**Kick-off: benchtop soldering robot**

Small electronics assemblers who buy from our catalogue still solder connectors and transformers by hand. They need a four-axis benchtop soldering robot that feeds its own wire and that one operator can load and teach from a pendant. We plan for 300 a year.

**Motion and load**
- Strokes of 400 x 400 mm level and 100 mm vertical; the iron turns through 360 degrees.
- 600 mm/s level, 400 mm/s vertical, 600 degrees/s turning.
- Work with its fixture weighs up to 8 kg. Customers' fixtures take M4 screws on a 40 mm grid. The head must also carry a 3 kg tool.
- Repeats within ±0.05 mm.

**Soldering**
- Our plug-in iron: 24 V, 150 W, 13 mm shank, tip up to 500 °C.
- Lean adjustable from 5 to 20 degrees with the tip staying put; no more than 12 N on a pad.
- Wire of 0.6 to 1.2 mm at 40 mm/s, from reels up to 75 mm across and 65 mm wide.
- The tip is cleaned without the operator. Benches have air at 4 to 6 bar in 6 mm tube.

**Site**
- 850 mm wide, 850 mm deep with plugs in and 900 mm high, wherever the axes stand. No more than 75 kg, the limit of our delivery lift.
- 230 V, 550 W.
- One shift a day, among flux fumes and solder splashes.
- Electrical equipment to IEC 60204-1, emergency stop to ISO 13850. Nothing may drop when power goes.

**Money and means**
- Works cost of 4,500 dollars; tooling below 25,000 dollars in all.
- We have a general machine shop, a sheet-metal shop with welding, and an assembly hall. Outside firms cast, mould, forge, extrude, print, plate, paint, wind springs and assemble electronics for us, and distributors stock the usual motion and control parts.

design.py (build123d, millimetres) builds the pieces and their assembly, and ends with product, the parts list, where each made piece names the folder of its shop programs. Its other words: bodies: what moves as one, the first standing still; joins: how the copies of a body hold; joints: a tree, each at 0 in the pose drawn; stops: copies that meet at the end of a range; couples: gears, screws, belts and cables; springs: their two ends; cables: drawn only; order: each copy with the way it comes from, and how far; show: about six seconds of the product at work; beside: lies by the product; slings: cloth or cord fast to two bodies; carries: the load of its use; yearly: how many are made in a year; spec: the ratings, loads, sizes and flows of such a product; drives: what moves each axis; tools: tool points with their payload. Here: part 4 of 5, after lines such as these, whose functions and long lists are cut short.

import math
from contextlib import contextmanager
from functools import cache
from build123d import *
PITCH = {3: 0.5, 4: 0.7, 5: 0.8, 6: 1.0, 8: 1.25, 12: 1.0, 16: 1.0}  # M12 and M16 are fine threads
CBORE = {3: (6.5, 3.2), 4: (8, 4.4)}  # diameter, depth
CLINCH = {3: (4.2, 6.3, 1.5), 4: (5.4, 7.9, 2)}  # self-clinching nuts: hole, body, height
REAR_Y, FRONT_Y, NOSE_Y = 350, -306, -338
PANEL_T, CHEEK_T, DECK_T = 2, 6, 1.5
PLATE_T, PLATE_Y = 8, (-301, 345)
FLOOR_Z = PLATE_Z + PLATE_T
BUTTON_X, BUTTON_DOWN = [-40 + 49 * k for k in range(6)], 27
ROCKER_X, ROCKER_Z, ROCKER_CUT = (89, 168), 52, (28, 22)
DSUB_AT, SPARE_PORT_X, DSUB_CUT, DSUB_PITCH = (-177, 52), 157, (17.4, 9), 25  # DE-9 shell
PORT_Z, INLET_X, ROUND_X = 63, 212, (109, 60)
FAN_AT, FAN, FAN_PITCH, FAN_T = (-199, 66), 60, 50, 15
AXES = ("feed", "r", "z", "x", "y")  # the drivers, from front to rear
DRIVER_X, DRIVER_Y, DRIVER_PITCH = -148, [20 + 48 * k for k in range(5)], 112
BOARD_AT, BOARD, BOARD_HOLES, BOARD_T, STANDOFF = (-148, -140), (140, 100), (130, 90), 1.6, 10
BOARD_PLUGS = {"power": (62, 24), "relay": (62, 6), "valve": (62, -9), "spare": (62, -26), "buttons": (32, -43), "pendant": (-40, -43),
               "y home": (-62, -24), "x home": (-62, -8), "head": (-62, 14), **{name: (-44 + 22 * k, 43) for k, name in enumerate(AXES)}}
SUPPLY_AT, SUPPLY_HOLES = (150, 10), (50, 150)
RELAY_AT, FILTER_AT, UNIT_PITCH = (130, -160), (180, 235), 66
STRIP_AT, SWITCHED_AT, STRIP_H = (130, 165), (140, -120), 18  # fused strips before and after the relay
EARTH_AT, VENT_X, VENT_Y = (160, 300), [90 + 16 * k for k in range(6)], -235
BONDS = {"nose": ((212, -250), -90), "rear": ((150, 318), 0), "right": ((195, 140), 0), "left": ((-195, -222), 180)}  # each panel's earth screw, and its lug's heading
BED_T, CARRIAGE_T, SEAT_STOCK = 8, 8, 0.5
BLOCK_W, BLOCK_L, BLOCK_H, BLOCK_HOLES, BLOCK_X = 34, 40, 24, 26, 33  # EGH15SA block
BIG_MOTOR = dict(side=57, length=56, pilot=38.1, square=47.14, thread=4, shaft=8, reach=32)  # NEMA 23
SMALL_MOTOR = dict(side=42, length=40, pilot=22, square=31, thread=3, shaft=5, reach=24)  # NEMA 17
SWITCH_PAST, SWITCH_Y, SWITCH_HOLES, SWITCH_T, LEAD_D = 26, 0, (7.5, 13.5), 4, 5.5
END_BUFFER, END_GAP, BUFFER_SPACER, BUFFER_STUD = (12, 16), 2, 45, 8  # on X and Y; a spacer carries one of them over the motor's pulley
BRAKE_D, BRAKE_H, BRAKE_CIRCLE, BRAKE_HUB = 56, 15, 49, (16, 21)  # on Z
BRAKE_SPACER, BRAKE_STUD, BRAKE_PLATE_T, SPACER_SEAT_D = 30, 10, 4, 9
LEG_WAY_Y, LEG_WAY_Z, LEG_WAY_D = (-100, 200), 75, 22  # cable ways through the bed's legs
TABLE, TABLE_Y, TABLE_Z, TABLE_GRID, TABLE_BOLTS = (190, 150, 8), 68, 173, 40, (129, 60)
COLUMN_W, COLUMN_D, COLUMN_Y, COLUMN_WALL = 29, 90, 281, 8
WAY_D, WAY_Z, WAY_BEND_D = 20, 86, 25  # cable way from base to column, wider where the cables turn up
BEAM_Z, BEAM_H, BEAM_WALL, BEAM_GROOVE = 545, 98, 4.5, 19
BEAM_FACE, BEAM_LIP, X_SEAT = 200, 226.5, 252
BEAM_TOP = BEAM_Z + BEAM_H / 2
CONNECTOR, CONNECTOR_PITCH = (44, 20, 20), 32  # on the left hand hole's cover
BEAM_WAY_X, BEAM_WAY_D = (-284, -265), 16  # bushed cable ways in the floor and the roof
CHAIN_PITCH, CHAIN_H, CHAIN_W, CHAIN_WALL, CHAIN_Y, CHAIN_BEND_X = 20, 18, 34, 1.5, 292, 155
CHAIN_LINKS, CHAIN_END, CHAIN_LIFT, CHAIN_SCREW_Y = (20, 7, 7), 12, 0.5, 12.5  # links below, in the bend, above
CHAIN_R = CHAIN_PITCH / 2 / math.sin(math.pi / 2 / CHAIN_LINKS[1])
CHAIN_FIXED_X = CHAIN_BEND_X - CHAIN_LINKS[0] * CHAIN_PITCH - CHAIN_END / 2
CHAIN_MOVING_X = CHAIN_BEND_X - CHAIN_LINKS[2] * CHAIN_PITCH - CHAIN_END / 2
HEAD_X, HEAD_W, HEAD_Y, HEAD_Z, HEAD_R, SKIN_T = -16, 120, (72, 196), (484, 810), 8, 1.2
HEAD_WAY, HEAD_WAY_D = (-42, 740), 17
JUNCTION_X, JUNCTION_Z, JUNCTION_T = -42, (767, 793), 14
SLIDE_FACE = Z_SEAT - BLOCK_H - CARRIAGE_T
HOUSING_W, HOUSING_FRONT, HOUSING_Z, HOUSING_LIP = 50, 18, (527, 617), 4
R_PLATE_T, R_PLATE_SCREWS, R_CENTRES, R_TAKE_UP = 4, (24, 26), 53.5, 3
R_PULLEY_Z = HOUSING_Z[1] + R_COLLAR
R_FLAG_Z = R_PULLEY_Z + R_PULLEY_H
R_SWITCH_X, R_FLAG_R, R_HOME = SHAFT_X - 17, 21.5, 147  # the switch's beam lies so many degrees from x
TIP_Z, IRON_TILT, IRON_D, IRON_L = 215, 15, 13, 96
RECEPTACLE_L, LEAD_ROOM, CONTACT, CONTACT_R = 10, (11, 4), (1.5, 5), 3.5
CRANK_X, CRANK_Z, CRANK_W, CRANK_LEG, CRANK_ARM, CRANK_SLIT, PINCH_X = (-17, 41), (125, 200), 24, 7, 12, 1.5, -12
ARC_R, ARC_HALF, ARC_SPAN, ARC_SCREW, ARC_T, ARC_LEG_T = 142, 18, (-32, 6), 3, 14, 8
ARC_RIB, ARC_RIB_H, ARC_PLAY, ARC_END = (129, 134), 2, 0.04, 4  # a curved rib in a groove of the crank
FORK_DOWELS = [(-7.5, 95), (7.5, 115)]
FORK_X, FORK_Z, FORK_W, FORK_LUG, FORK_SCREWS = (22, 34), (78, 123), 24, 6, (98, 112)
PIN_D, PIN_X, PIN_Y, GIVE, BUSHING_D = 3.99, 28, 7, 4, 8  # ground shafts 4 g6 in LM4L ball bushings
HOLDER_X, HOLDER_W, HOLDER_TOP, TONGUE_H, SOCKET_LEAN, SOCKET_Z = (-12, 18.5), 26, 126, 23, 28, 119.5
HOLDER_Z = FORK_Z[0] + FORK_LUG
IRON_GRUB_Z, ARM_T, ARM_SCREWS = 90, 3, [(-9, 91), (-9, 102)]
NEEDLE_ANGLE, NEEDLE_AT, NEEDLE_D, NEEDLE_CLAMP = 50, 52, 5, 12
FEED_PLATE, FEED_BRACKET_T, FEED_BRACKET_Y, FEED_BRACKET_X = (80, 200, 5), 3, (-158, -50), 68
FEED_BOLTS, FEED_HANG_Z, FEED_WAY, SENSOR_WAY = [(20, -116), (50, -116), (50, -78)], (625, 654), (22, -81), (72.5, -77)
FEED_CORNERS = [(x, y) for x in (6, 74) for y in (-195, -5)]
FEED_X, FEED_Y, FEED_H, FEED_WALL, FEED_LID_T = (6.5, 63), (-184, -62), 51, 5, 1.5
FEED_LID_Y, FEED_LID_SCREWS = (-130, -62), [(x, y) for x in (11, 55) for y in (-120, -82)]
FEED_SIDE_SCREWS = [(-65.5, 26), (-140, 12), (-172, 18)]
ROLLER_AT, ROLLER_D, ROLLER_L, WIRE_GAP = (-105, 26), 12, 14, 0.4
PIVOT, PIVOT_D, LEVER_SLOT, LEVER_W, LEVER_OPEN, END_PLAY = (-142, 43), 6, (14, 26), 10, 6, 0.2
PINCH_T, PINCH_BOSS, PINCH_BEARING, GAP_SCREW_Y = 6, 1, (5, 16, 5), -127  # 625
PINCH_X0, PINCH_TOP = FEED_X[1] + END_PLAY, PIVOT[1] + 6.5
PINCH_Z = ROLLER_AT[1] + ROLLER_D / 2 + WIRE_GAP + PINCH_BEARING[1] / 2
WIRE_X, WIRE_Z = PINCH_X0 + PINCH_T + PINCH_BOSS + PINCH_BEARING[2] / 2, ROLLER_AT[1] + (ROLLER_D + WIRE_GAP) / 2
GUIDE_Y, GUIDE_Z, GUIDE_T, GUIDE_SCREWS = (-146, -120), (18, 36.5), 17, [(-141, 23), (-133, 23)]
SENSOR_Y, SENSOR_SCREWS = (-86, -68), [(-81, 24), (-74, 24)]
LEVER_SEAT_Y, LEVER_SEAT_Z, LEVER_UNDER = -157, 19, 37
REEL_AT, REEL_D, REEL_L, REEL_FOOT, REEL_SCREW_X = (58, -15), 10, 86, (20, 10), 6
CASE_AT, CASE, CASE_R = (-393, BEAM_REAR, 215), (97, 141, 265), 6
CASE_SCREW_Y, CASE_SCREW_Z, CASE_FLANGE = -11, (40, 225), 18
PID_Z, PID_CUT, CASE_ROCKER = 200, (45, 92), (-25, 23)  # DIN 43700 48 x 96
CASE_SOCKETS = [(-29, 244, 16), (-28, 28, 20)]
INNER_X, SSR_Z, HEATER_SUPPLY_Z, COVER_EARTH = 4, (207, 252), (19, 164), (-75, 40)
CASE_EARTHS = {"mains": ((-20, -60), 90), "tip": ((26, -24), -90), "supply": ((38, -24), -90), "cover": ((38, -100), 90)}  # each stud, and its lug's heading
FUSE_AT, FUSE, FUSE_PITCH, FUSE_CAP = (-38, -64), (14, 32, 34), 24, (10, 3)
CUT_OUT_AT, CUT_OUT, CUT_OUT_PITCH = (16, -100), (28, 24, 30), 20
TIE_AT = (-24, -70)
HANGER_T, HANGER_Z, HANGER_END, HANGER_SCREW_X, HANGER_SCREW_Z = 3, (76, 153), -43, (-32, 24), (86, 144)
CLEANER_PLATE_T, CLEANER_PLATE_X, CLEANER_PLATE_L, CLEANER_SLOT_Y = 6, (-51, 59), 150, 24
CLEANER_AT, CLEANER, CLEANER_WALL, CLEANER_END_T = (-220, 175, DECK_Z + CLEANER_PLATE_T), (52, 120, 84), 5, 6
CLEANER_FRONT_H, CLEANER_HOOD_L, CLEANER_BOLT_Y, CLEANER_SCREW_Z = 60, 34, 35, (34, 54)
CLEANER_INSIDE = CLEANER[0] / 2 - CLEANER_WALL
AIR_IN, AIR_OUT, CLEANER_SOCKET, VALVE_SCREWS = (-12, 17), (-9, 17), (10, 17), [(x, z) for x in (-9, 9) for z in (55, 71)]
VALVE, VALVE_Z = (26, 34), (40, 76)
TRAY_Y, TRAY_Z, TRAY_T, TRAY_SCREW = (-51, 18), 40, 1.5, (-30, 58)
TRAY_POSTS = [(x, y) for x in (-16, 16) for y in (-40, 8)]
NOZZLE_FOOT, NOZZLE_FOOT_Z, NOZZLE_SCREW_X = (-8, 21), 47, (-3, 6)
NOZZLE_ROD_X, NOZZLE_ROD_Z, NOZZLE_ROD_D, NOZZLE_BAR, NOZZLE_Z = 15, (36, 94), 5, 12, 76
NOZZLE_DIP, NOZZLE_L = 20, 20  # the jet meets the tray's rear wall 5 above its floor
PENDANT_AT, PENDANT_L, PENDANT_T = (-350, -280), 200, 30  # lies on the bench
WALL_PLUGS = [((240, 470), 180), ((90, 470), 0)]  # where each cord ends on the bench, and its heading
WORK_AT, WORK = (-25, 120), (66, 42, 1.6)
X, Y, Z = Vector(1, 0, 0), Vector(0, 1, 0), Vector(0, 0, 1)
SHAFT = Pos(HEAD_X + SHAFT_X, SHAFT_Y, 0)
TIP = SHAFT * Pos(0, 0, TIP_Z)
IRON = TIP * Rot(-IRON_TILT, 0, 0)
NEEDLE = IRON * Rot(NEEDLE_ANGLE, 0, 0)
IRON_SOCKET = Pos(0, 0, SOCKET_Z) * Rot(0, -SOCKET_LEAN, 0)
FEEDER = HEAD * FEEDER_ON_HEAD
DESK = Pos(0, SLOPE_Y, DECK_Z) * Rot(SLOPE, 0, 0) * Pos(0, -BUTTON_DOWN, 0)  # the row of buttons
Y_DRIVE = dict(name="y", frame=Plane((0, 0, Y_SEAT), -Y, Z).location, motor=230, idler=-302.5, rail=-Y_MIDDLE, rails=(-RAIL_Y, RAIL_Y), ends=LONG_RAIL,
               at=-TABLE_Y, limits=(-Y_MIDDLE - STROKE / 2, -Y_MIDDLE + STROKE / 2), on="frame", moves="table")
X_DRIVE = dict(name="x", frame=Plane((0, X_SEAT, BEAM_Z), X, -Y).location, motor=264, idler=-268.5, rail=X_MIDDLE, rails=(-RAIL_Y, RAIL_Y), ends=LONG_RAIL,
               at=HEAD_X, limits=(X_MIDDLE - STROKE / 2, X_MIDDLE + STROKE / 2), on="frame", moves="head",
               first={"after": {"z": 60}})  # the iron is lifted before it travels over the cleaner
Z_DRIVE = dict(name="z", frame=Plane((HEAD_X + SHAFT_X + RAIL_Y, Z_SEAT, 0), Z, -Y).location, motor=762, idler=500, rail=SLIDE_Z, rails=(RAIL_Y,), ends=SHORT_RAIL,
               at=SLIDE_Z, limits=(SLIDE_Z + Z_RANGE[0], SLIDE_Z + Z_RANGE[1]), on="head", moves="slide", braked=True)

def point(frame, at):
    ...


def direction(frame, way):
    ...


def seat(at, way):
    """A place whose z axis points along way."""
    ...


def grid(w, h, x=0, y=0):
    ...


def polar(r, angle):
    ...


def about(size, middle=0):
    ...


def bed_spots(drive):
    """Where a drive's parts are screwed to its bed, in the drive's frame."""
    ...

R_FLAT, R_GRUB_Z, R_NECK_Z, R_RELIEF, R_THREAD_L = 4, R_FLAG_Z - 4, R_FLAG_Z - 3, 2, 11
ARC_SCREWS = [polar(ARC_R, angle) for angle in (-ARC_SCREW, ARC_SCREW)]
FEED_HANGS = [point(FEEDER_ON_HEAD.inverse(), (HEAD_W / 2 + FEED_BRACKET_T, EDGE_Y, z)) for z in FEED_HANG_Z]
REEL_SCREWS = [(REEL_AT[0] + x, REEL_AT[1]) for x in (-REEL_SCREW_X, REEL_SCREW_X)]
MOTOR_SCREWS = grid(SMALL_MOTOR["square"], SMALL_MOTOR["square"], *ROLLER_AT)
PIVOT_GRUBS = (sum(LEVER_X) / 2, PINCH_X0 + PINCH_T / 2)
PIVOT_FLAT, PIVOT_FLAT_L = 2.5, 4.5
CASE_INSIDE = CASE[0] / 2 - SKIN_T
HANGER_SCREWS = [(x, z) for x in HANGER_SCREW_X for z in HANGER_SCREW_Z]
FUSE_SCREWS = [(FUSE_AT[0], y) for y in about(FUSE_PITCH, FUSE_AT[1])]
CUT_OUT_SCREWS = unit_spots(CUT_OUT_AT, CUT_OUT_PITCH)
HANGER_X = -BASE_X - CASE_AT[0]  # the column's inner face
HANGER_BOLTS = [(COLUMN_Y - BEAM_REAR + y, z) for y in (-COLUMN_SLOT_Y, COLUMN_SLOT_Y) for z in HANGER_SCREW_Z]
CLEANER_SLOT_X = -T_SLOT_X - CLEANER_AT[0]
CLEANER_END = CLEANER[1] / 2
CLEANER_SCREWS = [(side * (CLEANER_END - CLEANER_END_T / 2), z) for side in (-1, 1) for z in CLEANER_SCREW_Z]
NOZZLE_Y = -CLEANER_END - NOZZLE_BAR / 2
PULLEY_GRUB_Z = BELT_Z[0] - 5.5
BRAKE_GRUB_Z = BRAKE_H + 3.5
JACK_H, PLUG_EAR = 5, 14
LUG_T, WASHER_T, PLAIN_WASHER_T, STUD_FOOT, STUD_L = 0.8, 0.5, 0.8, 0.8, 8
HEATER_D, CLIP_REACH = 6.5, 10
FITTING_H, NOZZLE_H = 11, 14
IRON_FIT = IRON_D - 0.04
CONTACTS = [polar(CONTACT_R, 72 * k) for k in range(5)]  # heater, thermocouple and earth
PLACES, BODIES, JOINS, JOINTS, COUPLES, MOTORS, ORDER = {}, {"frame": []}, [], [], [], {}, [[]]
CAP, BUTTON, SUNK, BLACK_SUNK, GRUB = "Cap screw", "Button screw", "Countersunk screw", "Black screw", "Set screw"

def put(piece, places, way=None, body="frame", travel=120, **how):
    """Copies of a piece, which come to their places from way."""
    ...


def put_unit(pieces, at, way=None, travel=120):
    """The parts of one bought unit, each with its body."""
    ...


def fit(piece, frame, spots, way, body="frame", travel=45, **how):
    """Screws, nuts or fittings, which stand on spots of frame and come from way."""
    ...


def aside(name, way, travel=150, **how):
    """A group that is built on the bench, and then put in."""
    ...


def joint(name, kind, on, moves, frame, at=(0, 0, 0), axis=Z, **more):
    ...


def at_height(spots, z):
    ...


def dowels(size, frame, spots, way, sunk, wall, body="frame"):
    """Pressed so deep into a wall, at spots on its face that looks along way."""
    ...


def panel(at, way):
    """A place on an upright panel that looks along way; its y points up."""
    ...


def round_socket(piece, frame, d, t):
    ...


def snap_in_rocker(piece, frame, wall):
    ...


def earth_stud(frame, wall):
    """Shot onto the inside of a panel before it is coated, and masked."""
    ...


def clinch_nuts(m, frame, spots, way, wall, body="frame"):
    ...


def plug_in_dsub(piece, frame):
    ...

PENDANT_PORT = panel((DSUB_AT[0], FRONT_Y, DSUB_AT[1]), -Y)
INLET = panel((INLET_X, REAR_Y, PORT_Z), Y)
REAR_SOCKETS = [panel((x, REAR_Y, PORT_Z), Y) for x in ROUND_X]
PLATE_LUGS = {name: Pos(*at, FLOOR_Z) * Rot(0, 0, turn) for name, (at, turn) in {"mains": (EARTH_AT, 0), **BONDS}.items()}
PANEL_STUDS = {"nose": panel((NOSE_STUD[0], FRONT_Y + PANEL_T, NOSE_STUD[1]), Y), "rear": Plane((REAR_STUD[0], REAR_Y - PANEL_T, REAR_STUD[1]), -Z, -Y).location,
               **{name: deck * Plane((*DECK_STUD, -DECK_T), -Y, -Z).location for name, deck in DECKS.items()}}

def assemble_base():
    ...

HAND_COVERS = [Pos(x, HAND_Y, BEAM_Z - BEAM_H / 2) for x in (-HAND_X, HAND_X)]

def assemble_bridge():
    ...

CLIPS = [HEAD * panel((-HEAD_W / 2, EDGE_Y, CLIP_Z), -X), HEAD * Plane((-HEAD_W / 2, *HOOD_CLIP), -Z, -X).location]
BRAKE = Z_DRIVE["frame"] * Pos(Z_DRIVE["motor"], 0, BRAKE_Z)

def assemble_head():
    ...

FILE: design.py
def assemble_feeder():
    out, right, (left, wall) = direction(FEEDER, Z), X, FEED_X
    roller, pivot = FEEDER * Plane((0, *ROLLER_AT), Z, X).location, FEEDER * Plane((0, *PIVOT), Z, X).location
    put("Feeder body", FEEDER, body="head")
    MOTORS["feed"] = put_unit([("Small motor", "head"), ("Small motor rotor", "feed rotor")], roller * Pos(0, 0, wall - FEED_WALL) * Rot(0, 0, 90), -right)
    fit(f"{SUNK} M3x8", FEEDER, [(wall, *at) for at in MOTOR_SCREWS], X, "head")
    wheel = roller * Pos(0, 0, wall + 0.5) * Rot(0, 0, 90)
    put("Feed roller", wheel, right, "feed rotor")
    fit(f"{GRUB} M3x3", wheel, [(SMALL_MOTOR["shaft"] / 2 + 2.5, 0, 3)], X, "feed rotor")
    put("Outlet guide", FEEDER, right, "head")
    fit(f"{CAP} M3x20", FEEDER, [(wall + GUIDE_T - CBORE[3][1], *at) for at in GUIDE_SCREWS], X, "head")
    fit("Jam detector", FEEDER, [(WIRE_X, GUIDE_Y[0], WIRE_Z)], -Y, "head")
    put("Wire sensor", FEEDER, right, "head")
    fit(f"{CAP} M3x20", FEEDER, [(wall + 15, *at) for at in SENSOR_SCREWS], X, "head")
    put("Lever spring", FEEDER * Pos(sum(LEVER_SLOT) / 2, LEVER_SEAT_Y, LEVER_SEAT_Z), out, "head")
    put("Release lever", FEEDER, out, "lever")
    put("Lever shaft", pivot, right, "lever")
    put("Pinch arm", FEEDER, right, "lever")
    fit(f"{GRUB} M3x4", FEEDER, [(x, PIVOT[0], PIVOT[1] + PIVOT_FLAT + 4) for x in PIVOT_GRUBS], Z, "lever")
    fit("Gap screw", FEEDER, [(PIVOT_GRUBS[1], GAP_SCREW_Y, GUIDE_Z[1] + 12)], Z, "lever")
    pinch = FEEDER * seat((PINCH_X0 + PINCH_T + PINCH_BOSS, ROLLER_AT[0], PINCH_Z), X)
    put_unit([("Pinch bearing outer ring", "pinch roller"), ("Pinch bearing inner ring", "lever")], pinch, right)
    fit(f"{CAP} M5x12", pinch, [(0, 0, PINCH_BEARING[2])], Z, "lever")
    put("Feeder side", FEEDER, -right, "head")
    fit(f"{BUTTON} M3x6", FEEDER, [(left - FEED_LID_T, *at) for at in FEED_SIDE_SCREWS], -X, "head")
    put("Feeder lid", FEEDER * Pos(0, 0, FEED_H), out, "head")
    fit(f"{BUTTON} M3x5", FEEDER, at_height(FEED_LID_SCREWS, FEED_H + FEED_LID_T), Z, "head")
    put("Feeder plate", FEEDER, -out, "head")
    fit(f"{BUTTON} M4x5", FEEDER, FEED_CORNERS, Z, "head")  # they fill the plate's spare mounting holes
    put("Reel post", FEEDER * Pos(REEL_AT), out, "head")
    fit(f"{BUTTON} M3x10", FEEDER, at_height(REEL_SCREWS, -FEED_PLATE[2]), -Z, "head")
    fit("Dome nut", FEEDER, [(*REEL_AT, REEL_L)], Z, "head")
    put("Feeder bracket", FEEDER, -out, "head")
    fit(f"{BUTTON} M4x12", FEEDER, at_height(FEED_BOLTS, -FEED_PLATE[2] - FEED_BRACKET_T), -Z, "head")
    for at, way, wall_copy in (((*FEED_WAY, -FEED_PLATE[2] - FEED_BRACKET_T), -Z, "Feeder bracket-1"), (SENSOR_WAY, Z, "Feeder plate-1")):
        JOINS.append([*fit("Cable bush", FEEDER, [at], way, "head", 12), wall_copy, "press"])
    joint("feed", "hinge", "head", "feed rotor", roller, (0, 0, wall))
    joint("release", "hinge", "head", "lever", pivot, (0, 0, wall), range=[0, LEVER_OPEN])
    joint("pinch roller", "hinge", "lever", "pinch roller", pinch)


def assemble_iron():
    up = direction(IRON, Z)
    holder, = put("Iron block", IRON, body="iron")
    for bushing in put("Ball bushing", [IRON * Pos(PIN_X, y, HOLDER_Z) for y in (-PIN_Y, PIN_Y)], -up, "iron"):
        JOINS.append([bushing, holder, "glue"])  # retaining compound, cured with the pins in place
    put("Iron socket", IRON * IRON_SOCKET, direction(IRON * IRON_SOCKET, Z), "iron")
    put("Iron receptacle", IRON * Pos(0, 0, IRON_L), -up, "iron")  # the socket's leads hang out of the bore, and are crimped into it before it is pushed up
    fit(f"{GRUB} M3x6", IRON, [(0, IRON_FIT / 2 + 6, IRON_L + RECEPTACLE_L / 2)], Y, "iron")
    put("Iron", IRON, -up, "iron")
    fit(f"{GRUB} M4x6", IRON, [(0, IRON_FIT / 2 + 6, IRON_GRUB_Z)], Y, "iron")
    put("Give spring", [IRON * Pos(PIN_X, y, HOLDER_Z + TONGUE_H) for y in (-PIN_Y, PIN_Y)], up, "fork")
    with aside("fork", X, 120):
        fork, = put("Slide fork", IRON, body="fork")
        dowels("4x10", IRON, [(CRANK_X[1], *at) for at in FORK_DOWELS], X, 5, fork, "fork")
    for pin in put("Guide pin", [IRON * Pos(PIN_X, y, FORK_Z[0]) for y in (-PIN_Y, PIN_Y)], up, "fork"):
        JOINS.append([pin, fork, "press"])
    stop, = fit(f"{CAP} M3x12", IRON, [(PIN_X, 0, FORK_Z[1])], Z, "fork")
    put("Arc plate", IRON, X, "fork")
    fit(f"{CAP} M4x10", IRON, [(CRANK_X[1] + ARC_LEG_T - CBORE[4][1], 0, z) for z in FORK_SCREWS], X, "fork")
    put("Needle arm", IRON, -X, "iron")
    fit(f"{CAP} M3x8", IRON, [(HOLDER_X[0] - ARM_T, *at) for at in ARM_SCREWS], -X, "iron")
    clamp = NEEDLE * Pos(0, 0, NEEDLE_AT)
    put("Needle clamp", clamp, X, "iron")
    fit(f"{CAP} M3x8", clamp, [(HOLDER_X[0] - ARM_T, 0, 0)], -X, "iron")
    put("Needle", NEEDLE, direction(NEEDLE, Z), "iron")
    fit(f"{GRUB} M3x4", clamp, [(NEEDLE_D / 2 + 4, 0, 0)], X, "iron")
    joint("give", "slide", "fork", "iron", IRON, (PIN_X, 0, HOLDER_Z), range=[0, GIVE])
    return [{"joint": "give", "at": 0, "between": ["Iron block-1", fork]}, {"joint": "give", "at": GIVE, "between": ["Iron block-1", stop]}]


CONTROLLER = Pos(CASE_AT)
CONTROLLER_SOCKETS = [CONTROLLER * panel((x, 0, z), Y) for x, z, _ in CASE_SOCKETS]
CASE_LUGS = {name: CONTROLLER * Pos(*at, PANEL_T) * Rot(0, 0, turn) for name, (at, turn) in CASE_EARTHS.items()}
COVER_LUG = CONTROLLER * Plane((CASE_INSIDE, *COVER_EARTH), -Z, -X).location


def assemble_controller():
    chassis, = put("Controller chassis", CONTROLLER)
    clinch_nuts(4, CONTROLLER, [(x, -PANEL_T, z) for x, z in HANGER_SCREWS], -Y, chassis)
    for side in (-1, 1):
        clinch_nuts(3, CONTROLLER, [(side * (CASE_INSIDE - PANEL_T), CASE_SCREW_Y, z) for z in CASE_SCREW_Z], X * -side, chassis)
    for lug in CASE_LUGS.values():
        earth_stud(lug, chassis)
    put("Fuse block", CONTROLLER, path=[[0, 0, 8], [0, -170, 0]])
    fit(f"{BUTTON} M3x8", CONTROLLER, FUSE_SCREWS, -Z)
    put("Solid-state relay", CONTROLLER, -Y, travel=170)
    put("Heater supply", CONTROLLER, -Y, travel=170)
    fit(f"{BUTTON} M3x8", CONTROLLER, [(INNER_X, 0, z) for z in (*SSR_Z, *HEATER_SUPPLY_Z)], Y)
    put("Cut-out relay", CONTROLLER, -Y, travel=170)
    fit(f"{BUTTON} M3x8", CONTROLLER, CUT_OUT_SCREWS, -Z)
    put("Tie mount", CONTROLLER, -Y, travel=170)
    fit(f"{BUTTON} M3x8", CONTROLLER, [(*TIE_AT, CASE[2])], Z)
    for piece, frame, (_, _, d) in zip(("Heater socket", "Socket 20"), CONTROLLER_SOCKETS, CASE_SOCKETS):
        round_socket(piece, frame, d, PANEL_T)
    with aside("controller front", -Y, 170):
        cover, = put("Controller cover", CONTROLLER)
        wall, = put("Controller side", CONTROLLER, X)
        JOINS.append([wall, cover, "weld"])  # TIG, dressed flush
        earth_stud(COVER_LUG, wall)
        JOINS.append([*put("PID unit", CONTROLLER * panel((0, -CASE[1], PID_Z), -Y), -Y), cover, "snap"])  # its own two ratchet clips, drawn as barbs
        snap_in_rocker("Heater rocker", CONTROLLER * panel((CASE_ROCKER[0], -CASE[1], CASE_ROCKER[1]), -Y) * Rot(0, 0, 90), cover)
    for side in (-1, 1):
        fit(f"{BUTTON} M3x6", CONTROLLER, [(side * CASE[0] / 2, CASE_SCREW_Y, z) for z in CASE_SCREW_Z], X * side)


TIP_CLEANER = Pos(CLEANER_AT)
CLEANER_PORT = TIP_CLEANER * panel((CLEANER_SOCKET[0], CLEANER_END, CLEANER_SOCKET[1]), Y)


def air_fitting(at, y, way):
    unit = put_unit([("Air fitting", "frame"), ("Air collar", "frame")], TIP_CLEANER * panel((at[0], y, at[1]), way), way)
    JOINS.append([*unit, "press"])  # the collar is captive in the fitting as sold


def assemble_cleaner():
    dowels(f"4x{TRAY_Z}", TIP_CLEANER, at_height(TRAY_POSTS, CLEANER_WALL), Z, CLEANER_WALL, *put("Cleaner body", TIP_CLEANER))
    put("Cleaner plate", TIP_CLEANER, -Z)
    fit(f"{SUNK} M4x10", TIP_CLEANER, [(0, y, -CLEANER_PLATE_T) for y in (-CLEANER_BOLT_Y, CLEANER_BOLT_Y)], -Z)
    with aside("cleaner hood", Y):
        put("Cleaner hood", TIP_CLEANER)
        put("Air valve", TIP_CLEANER, -Y)
        fit(f"{BLACK_SUNK} M3x12", TIP_CLEANER, [(x, CLEANER_END, z) for x, z in VALVE_SCREWS], Y)
        air_fitting(AIR_IN, CLEANER_END, Y)
        put("Socket 16", CLEANER_PORT, Y)
    put("Cleaner front", TIP_CLEANER, -Y)
    for side in (-1, 1):
        fit(f"{BLACK_SUNK} M3x10", TIP_CLEANER, [(side * CLEANER[0] / 2, *at) for at in CLEANER_SCREWS], X * side)
    air_fitting(AIR_OUT, -CLEANER_END, -Y)
    with aside("waste tray", Z):
        clinch_nuts(3, TIP_CLEANER, [(TRAY_T - CLEANER_INSIDE, *TRAY_SCREW)], X, *put("Waste tray", TIP_CLEANER))
    fit("Tray screw", TIP_CLEANER, [(-CLEANER[0] / 2, *TRAY_SCREW)], -X)
    foot, head = TIP_CLEANER * Pos(0, NOZZLE_Y, NOZZLE_FOOT_Z), TIP_CLEANER * Pos(0, NOZZLE_Y, NOZZLE_Z) * Rot(-NOZZLE_DIP, 0, 0)
    put("Nozzle foot", foot, -Y)
    fit(f"{CAP} M3x16", foot, [(x, -NOZZLE_BAR / 2, 0) for x in NOZZLE_SCREW_X], -Y)
    put("Nozzle rod", TIP_CLEANER * Pos(NOZZLE_ROD_X, NOZZLE_Y, NOZZLE_ROD_Z[0]), Z)
    put("Nozzle head", head, Z)
    for screw, bar, length in ((CAP, foot, 6), (GRUB, head, 3)):
        fit(f"{screw} M3x{length}", bar, [(NOZZLE_ROD_X + NOZZLE_ROD_D / 2 + length, 0, 0)], X)
    put_unit([("Air nozzle", "frame"), ("Nozzle collar", "frame")], head * seat((0, -NOZZLE_BAR / 2, 0), -Y), direction(head, -Y), 45)


assemble_base()
assemble_bridge()
assemble_head()
with aside("feeder", X):
    assemble_feeder()
fit(f"{BUTTON} M4x12", FEEDER, FEED_HANGS, X, "head")
JOINS.append([*put("Crank", TIP, None, "shaft", path=[[0, 0, -42], [0, -200, 0]]), "Tool shaft-1", "clamp"])
fit(f"{CAP} M4x20", TIP, [(PINCH_X, CRANK_W / 2, CRANK_Z[1] - CRANK_ARM / 2)], Y, "shaft")
with aside("iron holder", None, path=[[ARC_RIB_H + 0.5, 0, 0], [0, -250, 0]]):
    STOPS = assemble_iron()
ARC_BOLTS = fit(f"{CAP} M4x16", TIP, [(CRANK_X[1] + ARC_T - CBORE[4][1], *at) for at in ARC_SCREWS], X, "shaft")
TILT = [IRON_TILT + ARC_SPAN[0] + ARC_END + ARC_SCREW, IRON_TILT + ARC_SPAN[1] - ARC_END - ARC_SCREW]
joint("tilt", "hinge", "shaft", "fork", TIP, (CRANK_X[1], 0, 0), X, range=TILT, holds_by=[ARC_BOLTS[0], "Arc plate-1"])
STOPS += [{"joint": "tilt", "at": at, "between": ["Arc plate-1", bolt]} for at, bolt in zip(TILT, ARC_BOLTS)]
put("Heater plug", IRON * IRON_SOCKET, direction(IRON * IRON_SOCKET, Z), "iron", 30)
put("Controller bracket", CONTROLLER, Y)
fit(f"{BUTTON} M4x10", CONTROLLER, [(HANGER_X + HANGER_T, *at) for at in HANGER_BOLTS], X)
with aside("temperature controller", -X):
    assemble_controller()
fit(f"{BUTTON} M4x8", CONTROLLER, [(x, HANGER_T, z) for x, z in HANGER_SCREWS], Y)
with aside("cleaner", None, path=[[0, 0, 10], [0, -200, 0], [0, 0, 200]]):
    assemble_cleaner()
fit(f"{CAP} M4x12", TIP_CLEANER, [(CLEANER_SLOT_X, y) for y in (-CLEANER_SLOT_Y, CLEANER_SLOT_Y)], Z)
put("Plug 16", [REAR_SOCKETS[0], CLEANER_PORT], Y)
put("Heater plug", CONTROLLER_SOCKETS[0], Y)
put("Plug 20", CONTROLLER_SOCKETS[1], Y)
JOINS.append([*put("Mains plug", INLET, Y), "Mains inlet-1", "press"])  # its contacts hold it by friction, and a hand pulls it out
plug_in_dsub("Base plug", PENDANT_PORT * Pos(0, 0, JACK_H))
PENDANT = Pos(PENDANT_AT)
PENDANT_PLUG = PENDANT * panel((0, 0, PENDANT_T / 2), -Y)
BESIDE = put_unit([("Pendant", "frame"), ("Pendant keys", "frame"), ("Pendant screen", "frame")], PENDANT, Z)[:1]
plug_in_dsub("Pendant plug", PENDANT_PLUG)
put("Wall plug", [Pos(at) * Rot(0, 0, turn) for at, turn in WALL_PLUGS], Z)
JOINS.append([*put("Circuit board", Pos(*WORK_AT, TABLE_Z + TABLE[2]), -Y, "table"), "Table-1", "rests"])  # in work it lies in the customer's fixture, screwed to the table
STOPS += [{"joint": "release", "at": 0, "between": ["Gap screw-1", "Outlet guide-1"]}, {"joint": "release", "at": LEVER_OPEN, "between": ["Release lever-1", "Feeder body-1"]}]


# ---------------------------------------------------------------- cables and tubes
CABLES, SHEATH, LOOM, EARTH = [], "black rubber", "#6d7276 plastic", "#7fb52a plastic"
BEND = 3.05  # bend radius, in diameters


def laid(d, *corners, body="frame"):
    """A run from corner to corner, with round bends."""
    spots = [Vector(c) for c in corners]
    ways = [(b - a).normalized() for a, b in zip(spots, spots[1:])]
    run = [(body, spots[0], ways[0])]
    for here, a, b in zip(spots[1:], ways, ways[1:]):
        back = BEND * d * math.tan(math.radians(a.get_angle(b)) / 2)
        run += [(body, here - a * back, a), (body, here + b * back, b)]
    return run + [(body, spots[-1], ways[-1])]


def hung(start, spots, end, body="frame"):
    """A free curve from the run start through spots to the run end."""
    line = [start[-1][1], *map(Vector, spots), end[0][1]]
    return [*start, *[(body, b, ((b - a).normalized() + (c - b).normalized()).normalized()) for a, b, c in zip(line, line[1:], line[2:])], *end]


def leaves(frame, at, way=Z, body="frame"):
    return [(body, point(frame, at), direction(frame, way))]


def enters(frame, at, way=Z, body="frame"):
    return leaves(frame, at, -way, body)


def cable(d, finish, run):
    CABLES.append({"d": d, "finish": finish, "through": [[body, [round(v, 2) for v in at], [round(v, 3) for v in way]] for body, at, way in run]})


def wire(d, finish, *corners, body="frame"):
    cable(d, finish, laid(d, *corners, body=body))


def pair(apart, *corners, body="frame"):
    """A red and a black core, side by side."""
    for side, finish in ((1, "#b3261e plastic"), (-1, SHEATH)):
        wire(1.6, finish, *[Vector(c) + Vector(apart) * side for c in corners], body=body)


def rise(at, z):
    """From a terminal straight up to z."""
    return [at, (at[0], at[1], z)]


def drop(at, z):
    return rise(at, z)[::-1]


def driver_pin(name, k):
    return DRIVER_X + 5.5 * k, DRIVER_Y[AXES.index(name)], FLOOR_Z + 76


def strip_pin(k, strip=STRIP_AT):
    return strip[0] + 5.5 * (k - 3.5), strip[1], FLOOR_Z + STRIP_H + 8


def relay_pin(k):
    return RELAY_AT[0] + 5.5 * (k - 2.5), RELAY_AT[1], FLOOR_Z + 54


def filter_pin(k):
    return FILTER_AT[0] + 5.5 * (k - 2), FILTER_AT[1], FLOOR_Z + 38


def supply_pin(k):
    return SUPPLY_AT[0] + 10 * (k - 4), SUPPLY_AT[1] + 100, FLOOR_Z + 21


def board_pin(name, along=0):
    return BOARD_AT[0] + BOARD_PLUGS[name][0] + along, BOARD_AT[1] + BOARD_PLUGS[name][1], FLOOR_Z + STANDOFF + BOARD_T


def rocker_tab(k, x, z, lead):
    return [(ROCKER_X[k] + x, FRONT_Y + 27 + y, ROCKER_Z + z) for y in (0, lead)]


def leg_way(k, y, z, xs=(75, -75)):
    return [(x, LEG_WAY_Y[k] + y, LEG_WAY_Z + z) for x in xs]

def wire_base():
    inlet, lug, top = REAR_Y - 22, (EARTH_AT[0] + 16, EARTH_AT[1], FLOOR_Z + 2), FLOOR_Z + 90
    wire(5, SHEATH, (INLET_X + 5, inlet, PORT_Z), (INLET_X + 5, 300, PORT_Z), (INLET_X, 270, 105), *drop(filter_pin(4), 105))
    wire(2.5, EARTH, (INLET_X - 5, inlet, PORT_Z), (INLET_X - 5, 312, PORT_Z), (196, EARTH_AT[1], lug[2]), lug)
    wire(2.5, EARTH, lug, (190, EARTH_AT[1], lug[2]), (205, 280, 60), (195, 258, 92), *drop(filter_pin(2), 92))
    wire(2.5, EARTH, *rise(filter_pin(2), 96), *drop(supply_pin(6), 96))
    for name in BONDS:
        start, end = (point(frame, (16, 0, 2)) for frame in (PANEL_STUDS[name] * Pos(0, 0, STUD_FOOT), PLATE_LUGS[name]))
        corners = {"nose": [(end.X, start.Y, start.Z), (end.X, end.Y - 14, end.Z)], "rear": [(start.X, start.Y, start.Z - 17), (start.X, end.Y, end.Z)]}
        wire(2.5, EARTH, start, *corners.get(name, [(start.X, end.Y, start.Z), (start.X, end.Y, end.Z)]), end)
    wire(5, SHEATH, *rise(filter_pin(0), 115), (215, 150, 115), (215, -190, 115), *rocker_tab(1, 5.5, 5.5, 40)[::-1])
    wire(5, SHEATH, *rocker_tab(1, -5.5, 5.5, 40), (200, -190, 100), *drop(supply_pin(7.5), 100))
    wire(5, LOOM, *rise(supply_pin(2.5), 88), *drop(strip_pin(4), 88))
    wire(5, LOOM, *rise(strip_pin(3), 122), *drop(relay_pin(2), 122))
    wire(5, LOOM, *rise(relay_pin(0), 120), *drop(strip_pin(3, SWITCHED_AT), 120))
    wire(5, LOOM, *rise(strip_pin(0, SWITCHED_AT), 98), *leg_way(0, 4, 3, (92, -85)), (-105, -45, 90), (-108, -5, top), (-125, 45, top), *drop(driver_pin("r", 0), top))
    for first, second in zip(AXES[1:], AXES[2:]):
        wire(4, LOOM, *rise(driver_pin(first, 0), top), *drop(driver_pin(second, 0), top))
    wire(4, LOOM, *rise(strip_pin(0), 90), (90, 120, 90), *leg_way(0, 0, -4, (90, -66)), *drop(board_pin("power"), 71))
    wire(3, LOOM, *rise(strip_pin(7, SWITCHED_AT), 114), (120, -215, 104), *rocker_tab(0, 5.5, 5.5, 30)[::-1])
    wire(3, LOOM, *rocker_tab(0, -5.5, 5.5, 22), (84, -220, 80), *leg_way(0, -5, 3, (84, -80)), (-95, -50, 85), (-130, -5, top), *drop(driver_pin("feed", 0), top))
    wire(3, LOOM, *rise(relay_pin(1), 108), (100, -135, 108), *leg_way(0, -6.5, -2, (88, -64)), *drop(board_pin("relay"), 73))
    wire(2, LOOM, *rise(strip_pin(5, SWITCHED_AT), 84), *leg_way(0, 5.5, -2, (88, -66)), *drop(board_pin("relay", 2), 73))
    stop = [point(DESK, (BUTTON_X[4], 0, z)) for z in (-39, -55)]
    wire(3, LOOM, *rise(strip_pin(7), 104), (175, -200, 104), (165, -250, 77), *stop[::-1])
    wire(3, LOOM, *stop, (150, -245, 82), (150, -195, 110), *drop(relay_pin(5), 110))
    for k, x in enumerate(BUTTON_X[:4] + list(about(8, BUTTON_X[5]))):  # the start button has one pair for its contact and one for its lamp
        back, lane = [point(DESK, (x, 0, z)) for z in (-30, -42 - 3 * k)], -118 + 2.5 * (k - 2)
        pair((0.8, 0.8, 0.5), *back, (lane, back[1].Y, back[1].Z), *drop(board_pin("buttons", 2.5 * (k - 2)), back[1].Z))
    wire(4, LOOM, (DSUB_AT[0], FRONT_Y + 14, DSUB_AT[1]), (DSUB_AT[0], -265, DSUB_AT[1]), (-185, -225, 78), *drop(board_pin("pendant"), 78))
    for k, name in enumerate(AXES):
        high, pin = 123 + 2 * k, driver_pin(name, 2 + k)
        wire(2.5, LOOM, *rise(board_pin(name), high + 2), (pin[0], -20, high + 2), *drop(pin, high + 2))
    pair((0.8, 0.5, 0.8), *rise(strip_pin(1), 82), *leg_way(1, 5, 5, (85, -80)), (-100, 300, 80), (-150, 340, 80), (FAN_AT[0] + FAN / 2, 340, 80))
    for x, name, y, z in ((ROUND_X[0], "valve", -1, 6), (ROUND_X[1], "spare", -5, 3)):
        turn = [(x, 329.5, PORT_Z), (80, 329.5, PORT_Z)] if x < 80 else [(x, 315, PORT_Z)]
        wire(2, LOOM, (x, REAR_Y - 14, PORT_Z), *turn, *leg_way(1, y, z, (80, -66 + y)), (-66 + y, -90, 90), *drop(board_pin(name), 90))
    wire(4.5, SHEATH, *rise(driver_pin("y", -5), top), (-165, 250, top), (-80, 250, 120), *leg_way(1, 2, -4, (-80, 0)), (0, 160, 57), (0, 33.5 - Y_DRIVE["motor"], 57))
    switch = point(Y_DRIVE["frame"], bed_spots(Y_DRIVE)["lead"][0])
    wire(2.5, SHEATH, *rise(tuple(switch), 90), *leg_way(0, -1.5, 6.5, (-25, -80)), (-150, -130, 100), *drop(board_pin("y home"), 100))


def up_the_column(k, start):
    """The corners of cable k of six, from the base through the left column into the beam."""
    z, y = polar(4.5, 60 * k)
    x = BEAM_WAY_X[0] + z
    return [*start, (-222, COLUMN_Y + y, WAY_Z + z), (x, COLUMN_Y + y, WAY_Z + z), (x, COLUMN_Y + y, BEAM_Z - 10)]


def through_chain(lane):
    low, mid = BEAM_TOP + CHAIN_LIFT + CHAIN_H / 2, CHAIN_Y + lane
    return [("frame", Vector(CHAIN_FIXED_X + 60, mid, low), X), ("frame", Vector(CHAIN_BEND_X, mid, low), X),
            ("head", Vector(CHAIN_BEND_X + CHAIN_R, mid, low + CHAIN_R), Z), ("head", Vector(CHAIN_BEND_X, mid, low + 2 * CHAIN_R), -X),
            ("head", Vector(CHAIN_MOVING_X - CHAIN_END / 2, mid, low + 2 * CHAIN_R), -X)]


def wire_head():
    top, low = FLOOR_Z + 90, BEAM_TOP + CHAIN_LIFT + CHAIN_H / 2

    def from_driver(name, x):
        return [*rise(driver_pin(name, -5), top), (x, DRIVER_Y[AXES.index(name)] + 25, top), (x, 230, top - 10)]

    def from_board(name, x):
        return [*rise(board_pin(name), 100), (x, -60, 100), (x, 230, 100)]

    def to_chain(d, k, start, lane):
        """The fixed cable ends at the bridge connector, and the one that flexes starts there."""
        z, y = polar(4.5, 60 * k)
        x, (fixed, flexing) = BEAM_WAY_X[1] + z - 0.3, [tuple(point(HAND_COVERS[0], (at, 1.6 * y + z / 2, CONNECTOR[2]))) for at in about(24)]
        wire(d, SHEATH, *up_the_column(k, start), *drop(fixed, BEAM_Z - 10))
        return laid(d, *rise(flexing, BEAM_Z + 2), (x, COLUMN_Y + y, BEAM_Z + 17), (x, COLUMN_Y + y, low), (CHAIN_FIXED_X + 20, COLUMN_Y + y + 1, low)) + through_chain(lane)

    socket = (X_DRIVE["motor"] - 33.5, X_SEAT + BED_T + 52, BEAM_Z)
    wire(4.5, SHEATH, *up_the_column(4, from_driver("x", -212)), (-268, socket[1], BEAM_Z + 17), (-180, socket[1], BEAM_Z), socket)
    switch = point(X_DRIVE["frame"], bed_spots(X_DRIVE)["lead"][0])
    wire(2.5, SHEATH, *up_the_column(3, from_board("x home", -228)), (-265, 272, switch.Z), (switch.X, 272, switch.Z), switch)
    way, rear = (HEAD_X + HEAD_WAY[0], HEAD_Y[1], HEAD_WAY[1]), HEAD_Y[1] + JUNCTION_T
    junction = [("head", Vector(HEAD_X + JUNCTION_X + x, rear - 5, JUNCTION_Z[0] - 6), Z) for x in (-4, -8, 0, 8, 4)]

    socket = Z_DRIVE["frame"] * Pos(Z_DRIVE["motor"] - 33.5, 0, -BED_T - 52)
    cable(4.5, SHEATH, hung(to_chain(4.5, 5, from_driver("z", -205), -1.5), [(-22, 284, 691), (-26, 260, 696)], enters(socket, (0, 0), -X, "head"), "head"))
    inside = laid(4, (way[0], rear, way[2]), (way[0], 92, way[2]), (way[0], 92, 702), body="head")
    socket = SHAFT * Pos(R_CENTRES, -26, HOUSING_Z[1] - SMALL_MOTOR["length"] + 4)
    run = hung(to_chain(4, 1, from_driver("r", -198), -6.5), [(-45, 278, 694), (-60, 242, 719)], inside, "head")
    rising = laid(4, (socket.position.X, 88, socket.position.Z - 25), (socket.position.X, 88, socket.position.Z), socket.position, body="slide")
    cable(4, SHEATH, hung(run, [(-58, 91, 562), (-22, 89, 522)], rising, "head"))  # a hanging loop gives Z its stroke
    cable(4.5, SHEATH, hung(to_chain(4.5, 0, from_board("head", -222), 3.5), [(-48, 287, 694), (-64, 250, 722), (-60, 238, 767)],
                            [("head", Vector(way[0], rear, sum(JUNCTION_Z) / 2), -Y)], "head"))
    inside = laid(4, *[point(FEEDER, (*FEED_WAY, z)) for z in (-14, ROLLER_AT[1] - 7)], body="head")
    cable(4, SHEATH, hung(to_chain(4, 2, from_driver("feed", -191), -11.5), [(-14, 266, 690), (2, 250, 688), (45, 258, 682), (70, 238, 678)], inside, "head"))

    switch = point(Z_DRIVE["frame"], bed_spots(Z_DRIVE)["lead"][0])
    cable(2.5, SHEATH, hung(laid(2.5, switch, switch + Y * 17, switch + (0, 17, 18), (-32, 205, 710), body="head"), [], junction[3:4]))
    switch = (HEAD_X + R_SWITCH_X - 12, SLIDE_FACE - SWITCH_T / 2, R_FLAG_Z + 7)
    inside = laid(2.5, (way[0] - 4, 102, 712), (way[0] - 4, 102, way[2] + 4), (way[0] - 4, rear - 5, way[2] + 4), junction[0][1], body="head")
    cable(2.5, SHEATH, hung([("slide", Vector(switch), Vector(0, -0.3, 1))], [(-69, 143, 674), (-69, 124, 670), (-68, 119, 640), (-66, 102, 640)], inside, "head"))
    brake = point(BRAKE, (0, BRAKE_D / 2, BRAKE_H / 2))
    wire(2.5, SHEATH, brake, (way[0] + 4, brake.Y, brake.Z), (way[0] + 4, brake.Y, way[2] + 4), (way[0] + 4, rear - 5, way[2] + 4), junction[4][1], body="head")
    down = [point(FEEDER, (*SENSOR_WAY, z)) for z in (19, -14)]
    jam = [point(FEEDER, at) for at in ((WIRE_X - 5, GUIDE_Y[0] - 12, WIRE_Z), (66, GUIDE_Y[0] - 12, 9), (SENSOR_WAY[0], SENSOR_WAY[1] - 1.5, 9), (SENSOR_WAY[0], SENSOR_WAY[1] - 1.5, -14))]
    for k, start in enumerate((down, jam)):
        cable(2.5, SHEATH, hung(laid(2.5, *start, body="head"), [(112, 244, 684 + 3 * k), (50, 258, 690 + 3 * k), (-30, 228, 704 + 3 * k)], junction[1 + k:2 + k], "head"))


def wire_heater():
    def case(*corners):
        return [point(CONTROLLER, c) for c in corners]

    (heat_x, heat_z, _), (mains_x, mains_z, _) = CASE_SOCKETS
    (tab_x, tab_z), tab_y, pid = CASE_ROCKER, 27 - CASE[1], 66 - CASE[1]
    (fuse_out, fuse_in), (cut_x, cut_y) = about(FUSE[1], FUSE_AT[1]), CUT_OUT_AT
    cable(4, SHEATH, leaves(CONTROLLER, (mains_x, -14, mains_z), -Y) + leaves(CONTROLLER, (FUSE_AT[0], fuse_in, mains_z), -Y))
    cable(4, SHEATH, leaves(CONTROLLER, (FUSE_AT[0], fuse_out, mains_z), -Y) + leaves(CONTROLLER, (tab_x - 5.5, tab_y, tab_z + 5.5), -Y))
    lug = {name: [point(frame, (x, 0, STUD_FOOT + 2)) for x in (16, 26)] for name, frame in CASE_LUGS.items()}
    wire(2.5, EARTH, *lug["mains"], *case((mains_x + 3, -32, mains_z - 4), (mains_x + 3, -14, mains_z - 4)))
    wire(2.5, EARTH, *lug["tip"], *case((32, -50, 90), (32, -50, heat_z + 4), (heat_x + 3, -32, heat_z + 4), (heat_x + 3, -14, heat_z + 4)))
    wire(2.5, EARTH, *lug["supply"], *case((38, -58, 40), (INNER_X + 15, -58, 40)))
    wire(2.5, EARTH, *lug["cover"], point(COVER_LUG, (16, 0, STUD_FOOT + 2)))
    wire(4, SHEATH, *case((tab_x + 5.5, tab_y, tab_z - 5.5), (tab_x + 5.5, cut_y, tab_z - 5.5), (cut_x - CUT_OUT[0] / 2, cut_y, tab_z - 5.5)))
    wire(4, SHEATH, *case((10, cut_y + CUT_OUT[1] / 2, 22), (10, -64, 22)))
    wire(3, SHEATH, *case((24, cut_y, PANEL_T + CUT_OUT[2]), (24, cut_y, 70), (25, -58, 130), (25, -58, 190), (15, pid, 190)))
    wire(4, SHEATH, *case((tab_x + 5.5, tab_y, tab_z + 5.5), (tab_x + 5.5, -55, tab_z + 5.5), (-18, -55, 180), (-15, pid, 180)))
    wire(4, LOOM, *case((INNER_X, -14, HEATER_SUPPLY_Z[1] + 7), (INNER_X, -14, SSR_Z[0] - 6)))
    wire(3, LOOM, *case((12, pid, 220), (12, -26, 220)))
    wire(4, LOOM, *case((0, -26, 225), (0, -45, 225), (heat_x, -45, heat_z), (heat_x, -14, heat_z)))
    wire(2.5, LOOM, *case((-15, pid, 238), (-15, -62, 238), (heat_x - 4, -52, heat_z), (heat_x - 4, -14, heat_z)))
    for x, y in CONTACTS:  # their slack isn't drawn
        wire(1.2, LOOM, point(IRON * IRON_SOCKET, (x, y, -7)), point(IRON, (x, y, IRON_L + RECEPTACLE_L)), body="iron")
    over = hung(leaves(CONTROLLER_SOCKETS[0], (0, 0, 52)), [(-404, 404, 474), (-352, 400, 506), (-302, 375, 557), (-278, 338, 600), (-258, 315, 619), (-228, 302, 616)], through_chain(10.5))
    clip, hood_clip = (point(frame, (CLIP_REACH, 0, HEATER_D / 2 + 0.8)) for frame in CLIPS)
    hood = hung(over, [(-50, 298, 698)], laid(HEATER_D, hood_clip + Y * 10, hood_clip - Y * 10, body="head"), "head")
    side = hung(hood, [(-81, 198, 700)], laid(HEATER_D, clip + Z * 10, (clip.X, clip.Y, 582), (clip.X - 1, 174, 512), body="head"), "head")
    loop = [(-86, 164, 470), (-111, 135, 446), (-135, 110, 426), (-118, 110, 412), (-85, 136, 409)]  # slack for Z and R
    cable(HEATER_D, SHEATH, hung(side, loop, enters(IRON * IRON_SOCKET, (0, 0, 52), body="iron"), "head"))
    outlet = leaves(FEEDER, (WIRE_X, GUIDE_Y[0] - 34, WIRE_Z), -Y, "head")
    loop = [(124, 58, 490), (113, 30, 438), (90, 12, 404), (49, 5, 388), (9, 15, 372), (-25, 42, 341)]  # the solder wire's PTFE tube, drawn as a cable
    cable(4, "#ece6e6 plastic", hung(outlet, loop, enters(NEEDLE, (0, 0, NEEDLE_AT + 18), body="iron"), "head"))


def wire_outside():
    def box(*corners):
        return [point(TIP_CLEANER, c) for c in corners]

    wall = [enters(frame, (0, 0, 11), -X) for frame in PLACES["Wall plug"]]
    cable(7, SHEATH, hung(leaves(INLET, (0, 0, 52)), [(222, 428, 56), (256, 440, 28), (278, 456, 10)], wall[0]))
    cable(7, SHEATH, hung(leaves(CONTROLLER_SOCKETS[1], (0, 0, 52)), [(-412, 408, 232), (-360, 420, 215), (-305, 420, 190), (-262, 420, 144), (-205, 420, 132), (-140, 420, 131), (-70, 422, 119), (-10, 440, 80), (30, 462, 30)], wall[1]))
    floor = [(-200, 335, 150), (-179, 368, 132), (-152, 388, 90), (-140, 404, 15), (-80, 415, 2.5), (60, 436, 2.5), (104, 440, 30)]
    cable(4.5, SHEATH, hung(leaves(CLEANER_PORT, (0, 0, 52)), floor, enters(REAR_SOCKETS[0], (0, 0, 52))))
    floor = [(-175, -382, 40), (-200, -408, 6), (-290, -405, 2.5), (-345, -368, 5)]
    cable(5, "#e8681e plastic", hung(leaves(PENDANT_PORT, (0, 0, JACK_H + 44)), floor, enters(PENDANT_PLUG, (0, 0, 44))))
    (in_x, z), (out_x, _), inner = AIR_IN, AIR_OUT, CLEANER_END - 12
    wire(3, SHEATH, *box((CLEANER_SOCKET[0], CLEANER_END - 14, z), (CLEANER_SOCKET[0], 36, z), (CLEANER_SOCKET[0], 36, VALVE_Z[0])))
    wire(6, "clear", *box((in_x, inner, z), (in_x, 29, z), (in_x + 3, 29, VALVE_Z[0])))
    wire(6, "clear", *box((2, 25, VALVE_Z[0]), (2, 25, z), (out_x, -20, z), (out_x, -inner, z)))
    loop = box((-20, -100, 22), (-30, -118, 54), (-14, -110, 86))
    cable(6, "clear", hung(leaves(PLACES["Air collar"][1], (0, 0, FITTING_H)), loop, enters(PLACES["Nozzle collar"][0], (0, 0, NOZZLE_H))))


# The electrics. Mains, 230 V 6 A: inlet with its T4A fuse, filter, the red rocker in both poles, the 350 W supply. Earth has its own screw in the frame plate;
#   nose, rear panel and both decks each have a welded stud, and a lead to a screw of their own in that plate.
# 24 V 14.6 A, from that supply by the rear strip, where each lead has a blade fuse: the relay's contact (15 A), motion board (3 A, and 2 A on the board),
#   fan (1 A), and the stop button in series with the relay's coil (1 A).
# 24 V 12 A, switched by that relay, by the front strip: the X, Y and Z drivers (2.8 A a phase) and the R driver (1.5 A) on a 15 A fuse; the feed driver
#   (1.5 A, through the green rocker) on 3 A; air valve (0.13 A) and Z brake (0.3 A) on 2 A, and 1 A on the board, whose transistors switch them.
#   A transistor on the board closes the relay after a reset; the stop button opens it whatever the board does, and the Z brake then grips.
# 5 V 0.5 A, from the board's regulator: processor, RS-232 link and pendant, and the step and direction lines to the five drivers.
# Motors: Y through the bed's leg; X up the left column; Z, R and feed up the column, by the bridge connector and through the chain. There are no encoders.
#   The fixed cables are drawn down the column with bare ends, and get their ferrules and contacts afterwards.
# Sensors, 24 V NPN, to the board: Y home through the bed's leg; X home by the column; Z home, R home, wire and jam by the head's junction block, as is the brake.
# The five panel buttons and the start lamp go to the board's button plug, the cleaner's valve and the spare port to the rear sockets.
# Heater: its own earthed cord, a T3.15A fuse and its rocker feed the PID unit, and through the cut-out relay a 24 V 8.4 A supply. The PID unit's alarm contact
#   holds that relay in, and drops it above 520 C or at a broken thermocouple. The solid-state relay switches 6.3 A to the iron, on two pins a pole;
#   thermocouple and earth return in the same cable. Mains earth, cover, supply and tip each have a stud of their own on the chassis.
# Air, 4 to 6 bar: rear fitting, valve, front fitting, the loop outside, and a 1.2 mm jet that slants down across the tip into the waste tray.
# A grey or black cable carries all the cores of its circuit, and ends at one terminal of the row that they take
wire_base()
wire_head()
wire_heater()
wire_outside()


# ---------------------------------------------------------------- the pieces
WHITE, ANODISED, BLACK, ZINC = "#e4e4e1 paint", "aluminium", "#26282b anodised", "zinc steel"
PLATE_ALLOY, PROFILE_ALLOY, SHEET_ALLOY, SHEET_STEEL = "aluminium 6061-T6", "aluminium 6063-T6", "aluminium 5052-H32", "steel DC01"
MADE = {
    ("mild steel S235", ZINC): ["Frame plate", "Tensioner", "Belt jaw"],
    (SHEET_STEEL, ZINC): ["Home flag", "R flag", "Chain arm", "Motor hatch"],
    (SHEET_STEEL, WHITE): ["Nose", "Rear panel", "Deck", "Head cover", "Head side", "Head lid", "Controller chassis", "Controller cover", "Controller side"],
    ("mild steel S235", "#a9b0b2 paint"): ["Controller bracket"],
    ("mild steel S235", WHITE): ["Cheek"],
    (PROFILE_ALLOY, WHITE): ["Left rail", "Right rail", "Y cover", "Left column", "Right column", "Beam"],
    (PROFILE_ALLOY, ANODISED): ["Y bed"],
    (PROFILE_ALLOY, BLACK): ["Cleaner body", "Cleaner hood"],
    (SHEET_ALLOY, WHITE): ["End plate", "Beam cover", "Top cap", "Hand cover", "Head floor", "Feeder side", "Feeder lid"],
    (SHEET_ALLOY, ANODISED): ["Feeder bracket", "Waste tray"],
    (PLATE_ALLOY, WHITE): ["Beam end", "Head plate", "Feeder body", "Release lever", "Saddle"],
    (PLATE_ALLOY, ANODISED): ["Belt clamp", "Cover post", "Table", "X carriage", "Z slide", "R housing", "R motor plate", "Brake plate", "Feeder plate", "Pinch arm",
                              "Outlet guide", "Needle clamp", "Cleaner plate", "Nozzle foot", "Nozzle head"],
    (PLATE_ALLOY, BLACK): ["Crank", "Arc plate", "Slide fork", "Iron block", "Needle arm", "Cleaner front"],
    ("stainless steel 303", "stainless steel"): ["Inner spacer", "Pulley collar", "Spring peg", "Lever shaft", "Reel post", "Nozzle rod"],
    ("steel C45", "chrome"): ["Tool shaft"],
    ("steel C45", "blackened steel"): ["Feed roller"],
    ("spring steel", "steel"): ["Z spring", "Give spring", "Lever spring"],
    ("FR4", "green"): ["Motion board"],
}


def thread(male, d, start, end, pitch=None):
    return {"male": male, "d": d, "pitch": pitch or PITCH[d], "from": list(start), "to": list(end)}


def on_axis(male, d, z0, z1, pitch=None):
    return [thread(male, d, (0, 0, z0), (0, 0, z1), pitch)]


def tapped_in(m, spots, way, depth):
    return [thread(False, m, Vector(at), Vector(at) - way * depth) for at in spots]


def bought(name, finish, grams=None, threads=None, **more):
    return {"bought": name, "finish": finish, **({"grams": grams} if grams else {}), **({"threads": threads} if threads else {}), **more}


GUIDE = "linear guide EG15: profile rail with ball blocks"
BIG_STEPPER, SMALL_STEPPER = "stepper motor NEMA 23 with M4 flange holes, 1.2 N m, 24 V 2.8 A", "stepper motor NEMA 17, 0.42 N m, 24 V 1.5 A"
Z_STEPPER, Z_BRAKE = BIG_STEPPER + ", shaft 60 long", "spring-applied brake 56 x 15 with hub, bore 8, 1.3 N m, released by 24 V 7 W"
IDLER, TEACH, PUSH_IN = "idler pulley HTD 3M 20T on two ball bearings", "teach pendant with LCD, RS-232, 5 V", "push-in bulkhead fitting for 6 mm air tube"
NOZZLE = "blow nozzle M5 with push-in end for 6 mm air tube"
ROCKERS = {"Feeder rocker": ("rocker switch 28 x 22, green, 250 V 16 A", "#12502f plastic"),
           "Power rocker": ("rocker switch 28 x 22, two poles, red lamp, 250 V 16 A", "#d8281e plastic"),
           "Heater rocker": ("rocker switch 28 x 22 for thin panels, two poles, red lamp, 250 V 16 A, with sleeved tabs", "#8e1414 plastic")}
STEEL, NICKEL, PLASTIC = "steel", "chrome", "black plastic"
SSR_SPOTS, HEATER_SPOTS = ([(INNER_X, -PANEL_T, z) for z in zs] for zs in (SSR_Z, HEATER_SUPPLY_Z))
FUSE_SPOTS, CUT_OUT_SPOTS, TIE_SPOTS = at_height(FUSE_SCREWS, PANEL_T), at_height(CUT_OUT_SCREWS, PANEL_T), [(*TIE_AT, CASE[2] - PANEL_T)]
VALVE_Y = CLEANER_END - CLEANER_END_T
VALVE_SPOTS = [(x, VALVE_Y, z) for x, z in VALVE_SCREWS]
BOUGHT = {
    "Foot": bought("rubber machine foot 40 x 32 with M8 stud", "black rubber", 60, on_axis(True, 8, 0, -PLATE_T)),
    "Buffer": bought("steel stop sleeve for M4 with bonded polyurethane jacket 2 thick, 10 x 12", "black rubber", 2, material="mild steel S235"),
    "End buffer": bought("polyurethane stop buffer 12 x 16 with M4 stud, 4 J in 8 mm", "black rubber", 4, on_axis(True, 4, 0, -BUFFER_STUD)),
    **{piece: bought(f"steel hexagon spacer M4 x {high}, male and female", ZINC, grams, on_axis(True, 4, 0, -stud) + on_axis(False, 4, high, high - 10))
       for piece, high, stud, grams in (("Buffer spacer", BUFFER_SPACER, BUFFER_STUD, 15), ("Brake spacer", BRAKE_SPACER, BRAKE_STUD, 10))},
    **{piece: {"bought": f"ISO2338 {piece.split()[1]}"} for piece in PLACES if piece.startswith("Dowel")}, "Washer M4": {"bought": "ISO7089 M4"},
    "Long rail": bought(GUIDE, STEEL, 640), "Short rail": bought(GUIDE, STEEL, 275),
    "Guide block": bought(GUIDE, STEEL, 90, tapped_in(4, [(0, y, BLOCK_H) for y in about(BLOCK_HOLES)], Z, 6)),
    "Axis motor": bought(BIG_STEPPER, "blackened steel", 690, tapped_in(4, grid(BIG_MOTOR["square"], BIG_MOTOR["square"]), Z, 8)),
    "Axis motor rotor": bought(BIG_STEPPER, STEEL, 32),
    "Z motor": bought(Z_STEPPER, "blackened steel", 690, tapped_in(4, grid(BIG_MOTOR["square"], BIG_MOTOR["square"]), Z, 8)),
    "Z motor rotor": bought(Z_STEPPER, STEEL, 43),
    "Z brake": bought(Z_BRAKE, "blackened steel", 210), "Z brake hub": bought(Z_BRAKE, STEEL, 24, tapped_in(4, [(BRAKE_HUB[0] / 2, 0, BRAKE_GRUB_Z)], X, 4)),
    "Small motor": bought(SMALL_STEPPER, "blackened steel", 280, tapped_in(3, grid(SMALL_MOTOR["square"], SMALL_MOTOR["square"]), Z, 8)),
    "Small motor rotor": bought(SMALL_STEPPER, STEEL, 9),
    "Pulley": bought("timing pulley HTD 3M 20T, bore 8", ANODISED, 15, tapped_in(4, [(9, 0, PULLEY_GRUB_Z)], X, 5)),
    "Idler": bought(IDLER, ANODISED, 12), "Idler sleeve": bought(IDLER, STEEL, 2.6),
    "Long belt": bought("timing belt HTD 1125-3M-15", "black rubber", 42, material="rubber"),
    "Short belt": bought("timing belt HTD 585-3M-15", "black rubber", 22, material="rubber"),
    "R belt": bought("timing belt 190-2GT-6", "black rubber", 2, material="rubber"),
    "Shaft pulley": bought("timing pulley 2GT 60T, bore 12", ANODISED, 32, tapped_in(4, [(12.5, 0, R_GRUB_Z - R_PULLEY_Z)], X, 6.5)),
    "R motor pulley": bought("timing pulley 2GT 20T, bore 5", ANODISED, 6, tapped_in(3, [(8, 0, R_GRUB_Z - R_PULLEY_Z)], X, 5.5)),
    "Home switch": bought("slotted optical sensor, 24 V NPN", PLASTIC, 4),
    "R bearing outer ring": {"bought": "BEARING 6001"}, "R bearing inner ring": {"bought": "BEARING 6001"},
    "Pinch bearing outer ring": {"bought": "BEARING 625"}, "Pinch bearing inner ring": {"bought": "BEARING 625"},
    "Lock nut": {"bought": "ISO4035 M10x1"}, "Dome nut": {"bought": "DIN1587 M8"},
    "Wave spring": bought("wave spring washer for a 28 mm bearing, free height 3.3, 62 N at 2", STEEL, 0.5, material="spring steel", flexible=True),
    "Guide pin": bought("hardened and ground linear shaft 4 g6 x 45", STEEL, 4.4), "Ball bushing": bought("linear ball bushing LM4L, 4 x 8 x 23", STEEL, 4),
    "Gap screw": bought("set screw M3 x 12 with nylon locking patch", "blackened steel", 0.5, on_axis(True, 3, 0, -12)),
    **{f"Clinch nut M{m}": {"bought": f"CLINCH M{m}"} for m in CLINCH}, "Fan nut": {"bought": "ISO10511 M4"},
    "Weld stud": bought("weld stud M4 x 8, ISO 13918 PT", "copper", 1, on_axis(True, 4, STUD_FOOT, STUD_L)),
    "T-nut": bought("T-slot nut M4 for slot 5", ZINC, 3, on_axis(False, 4, 0, -4)),
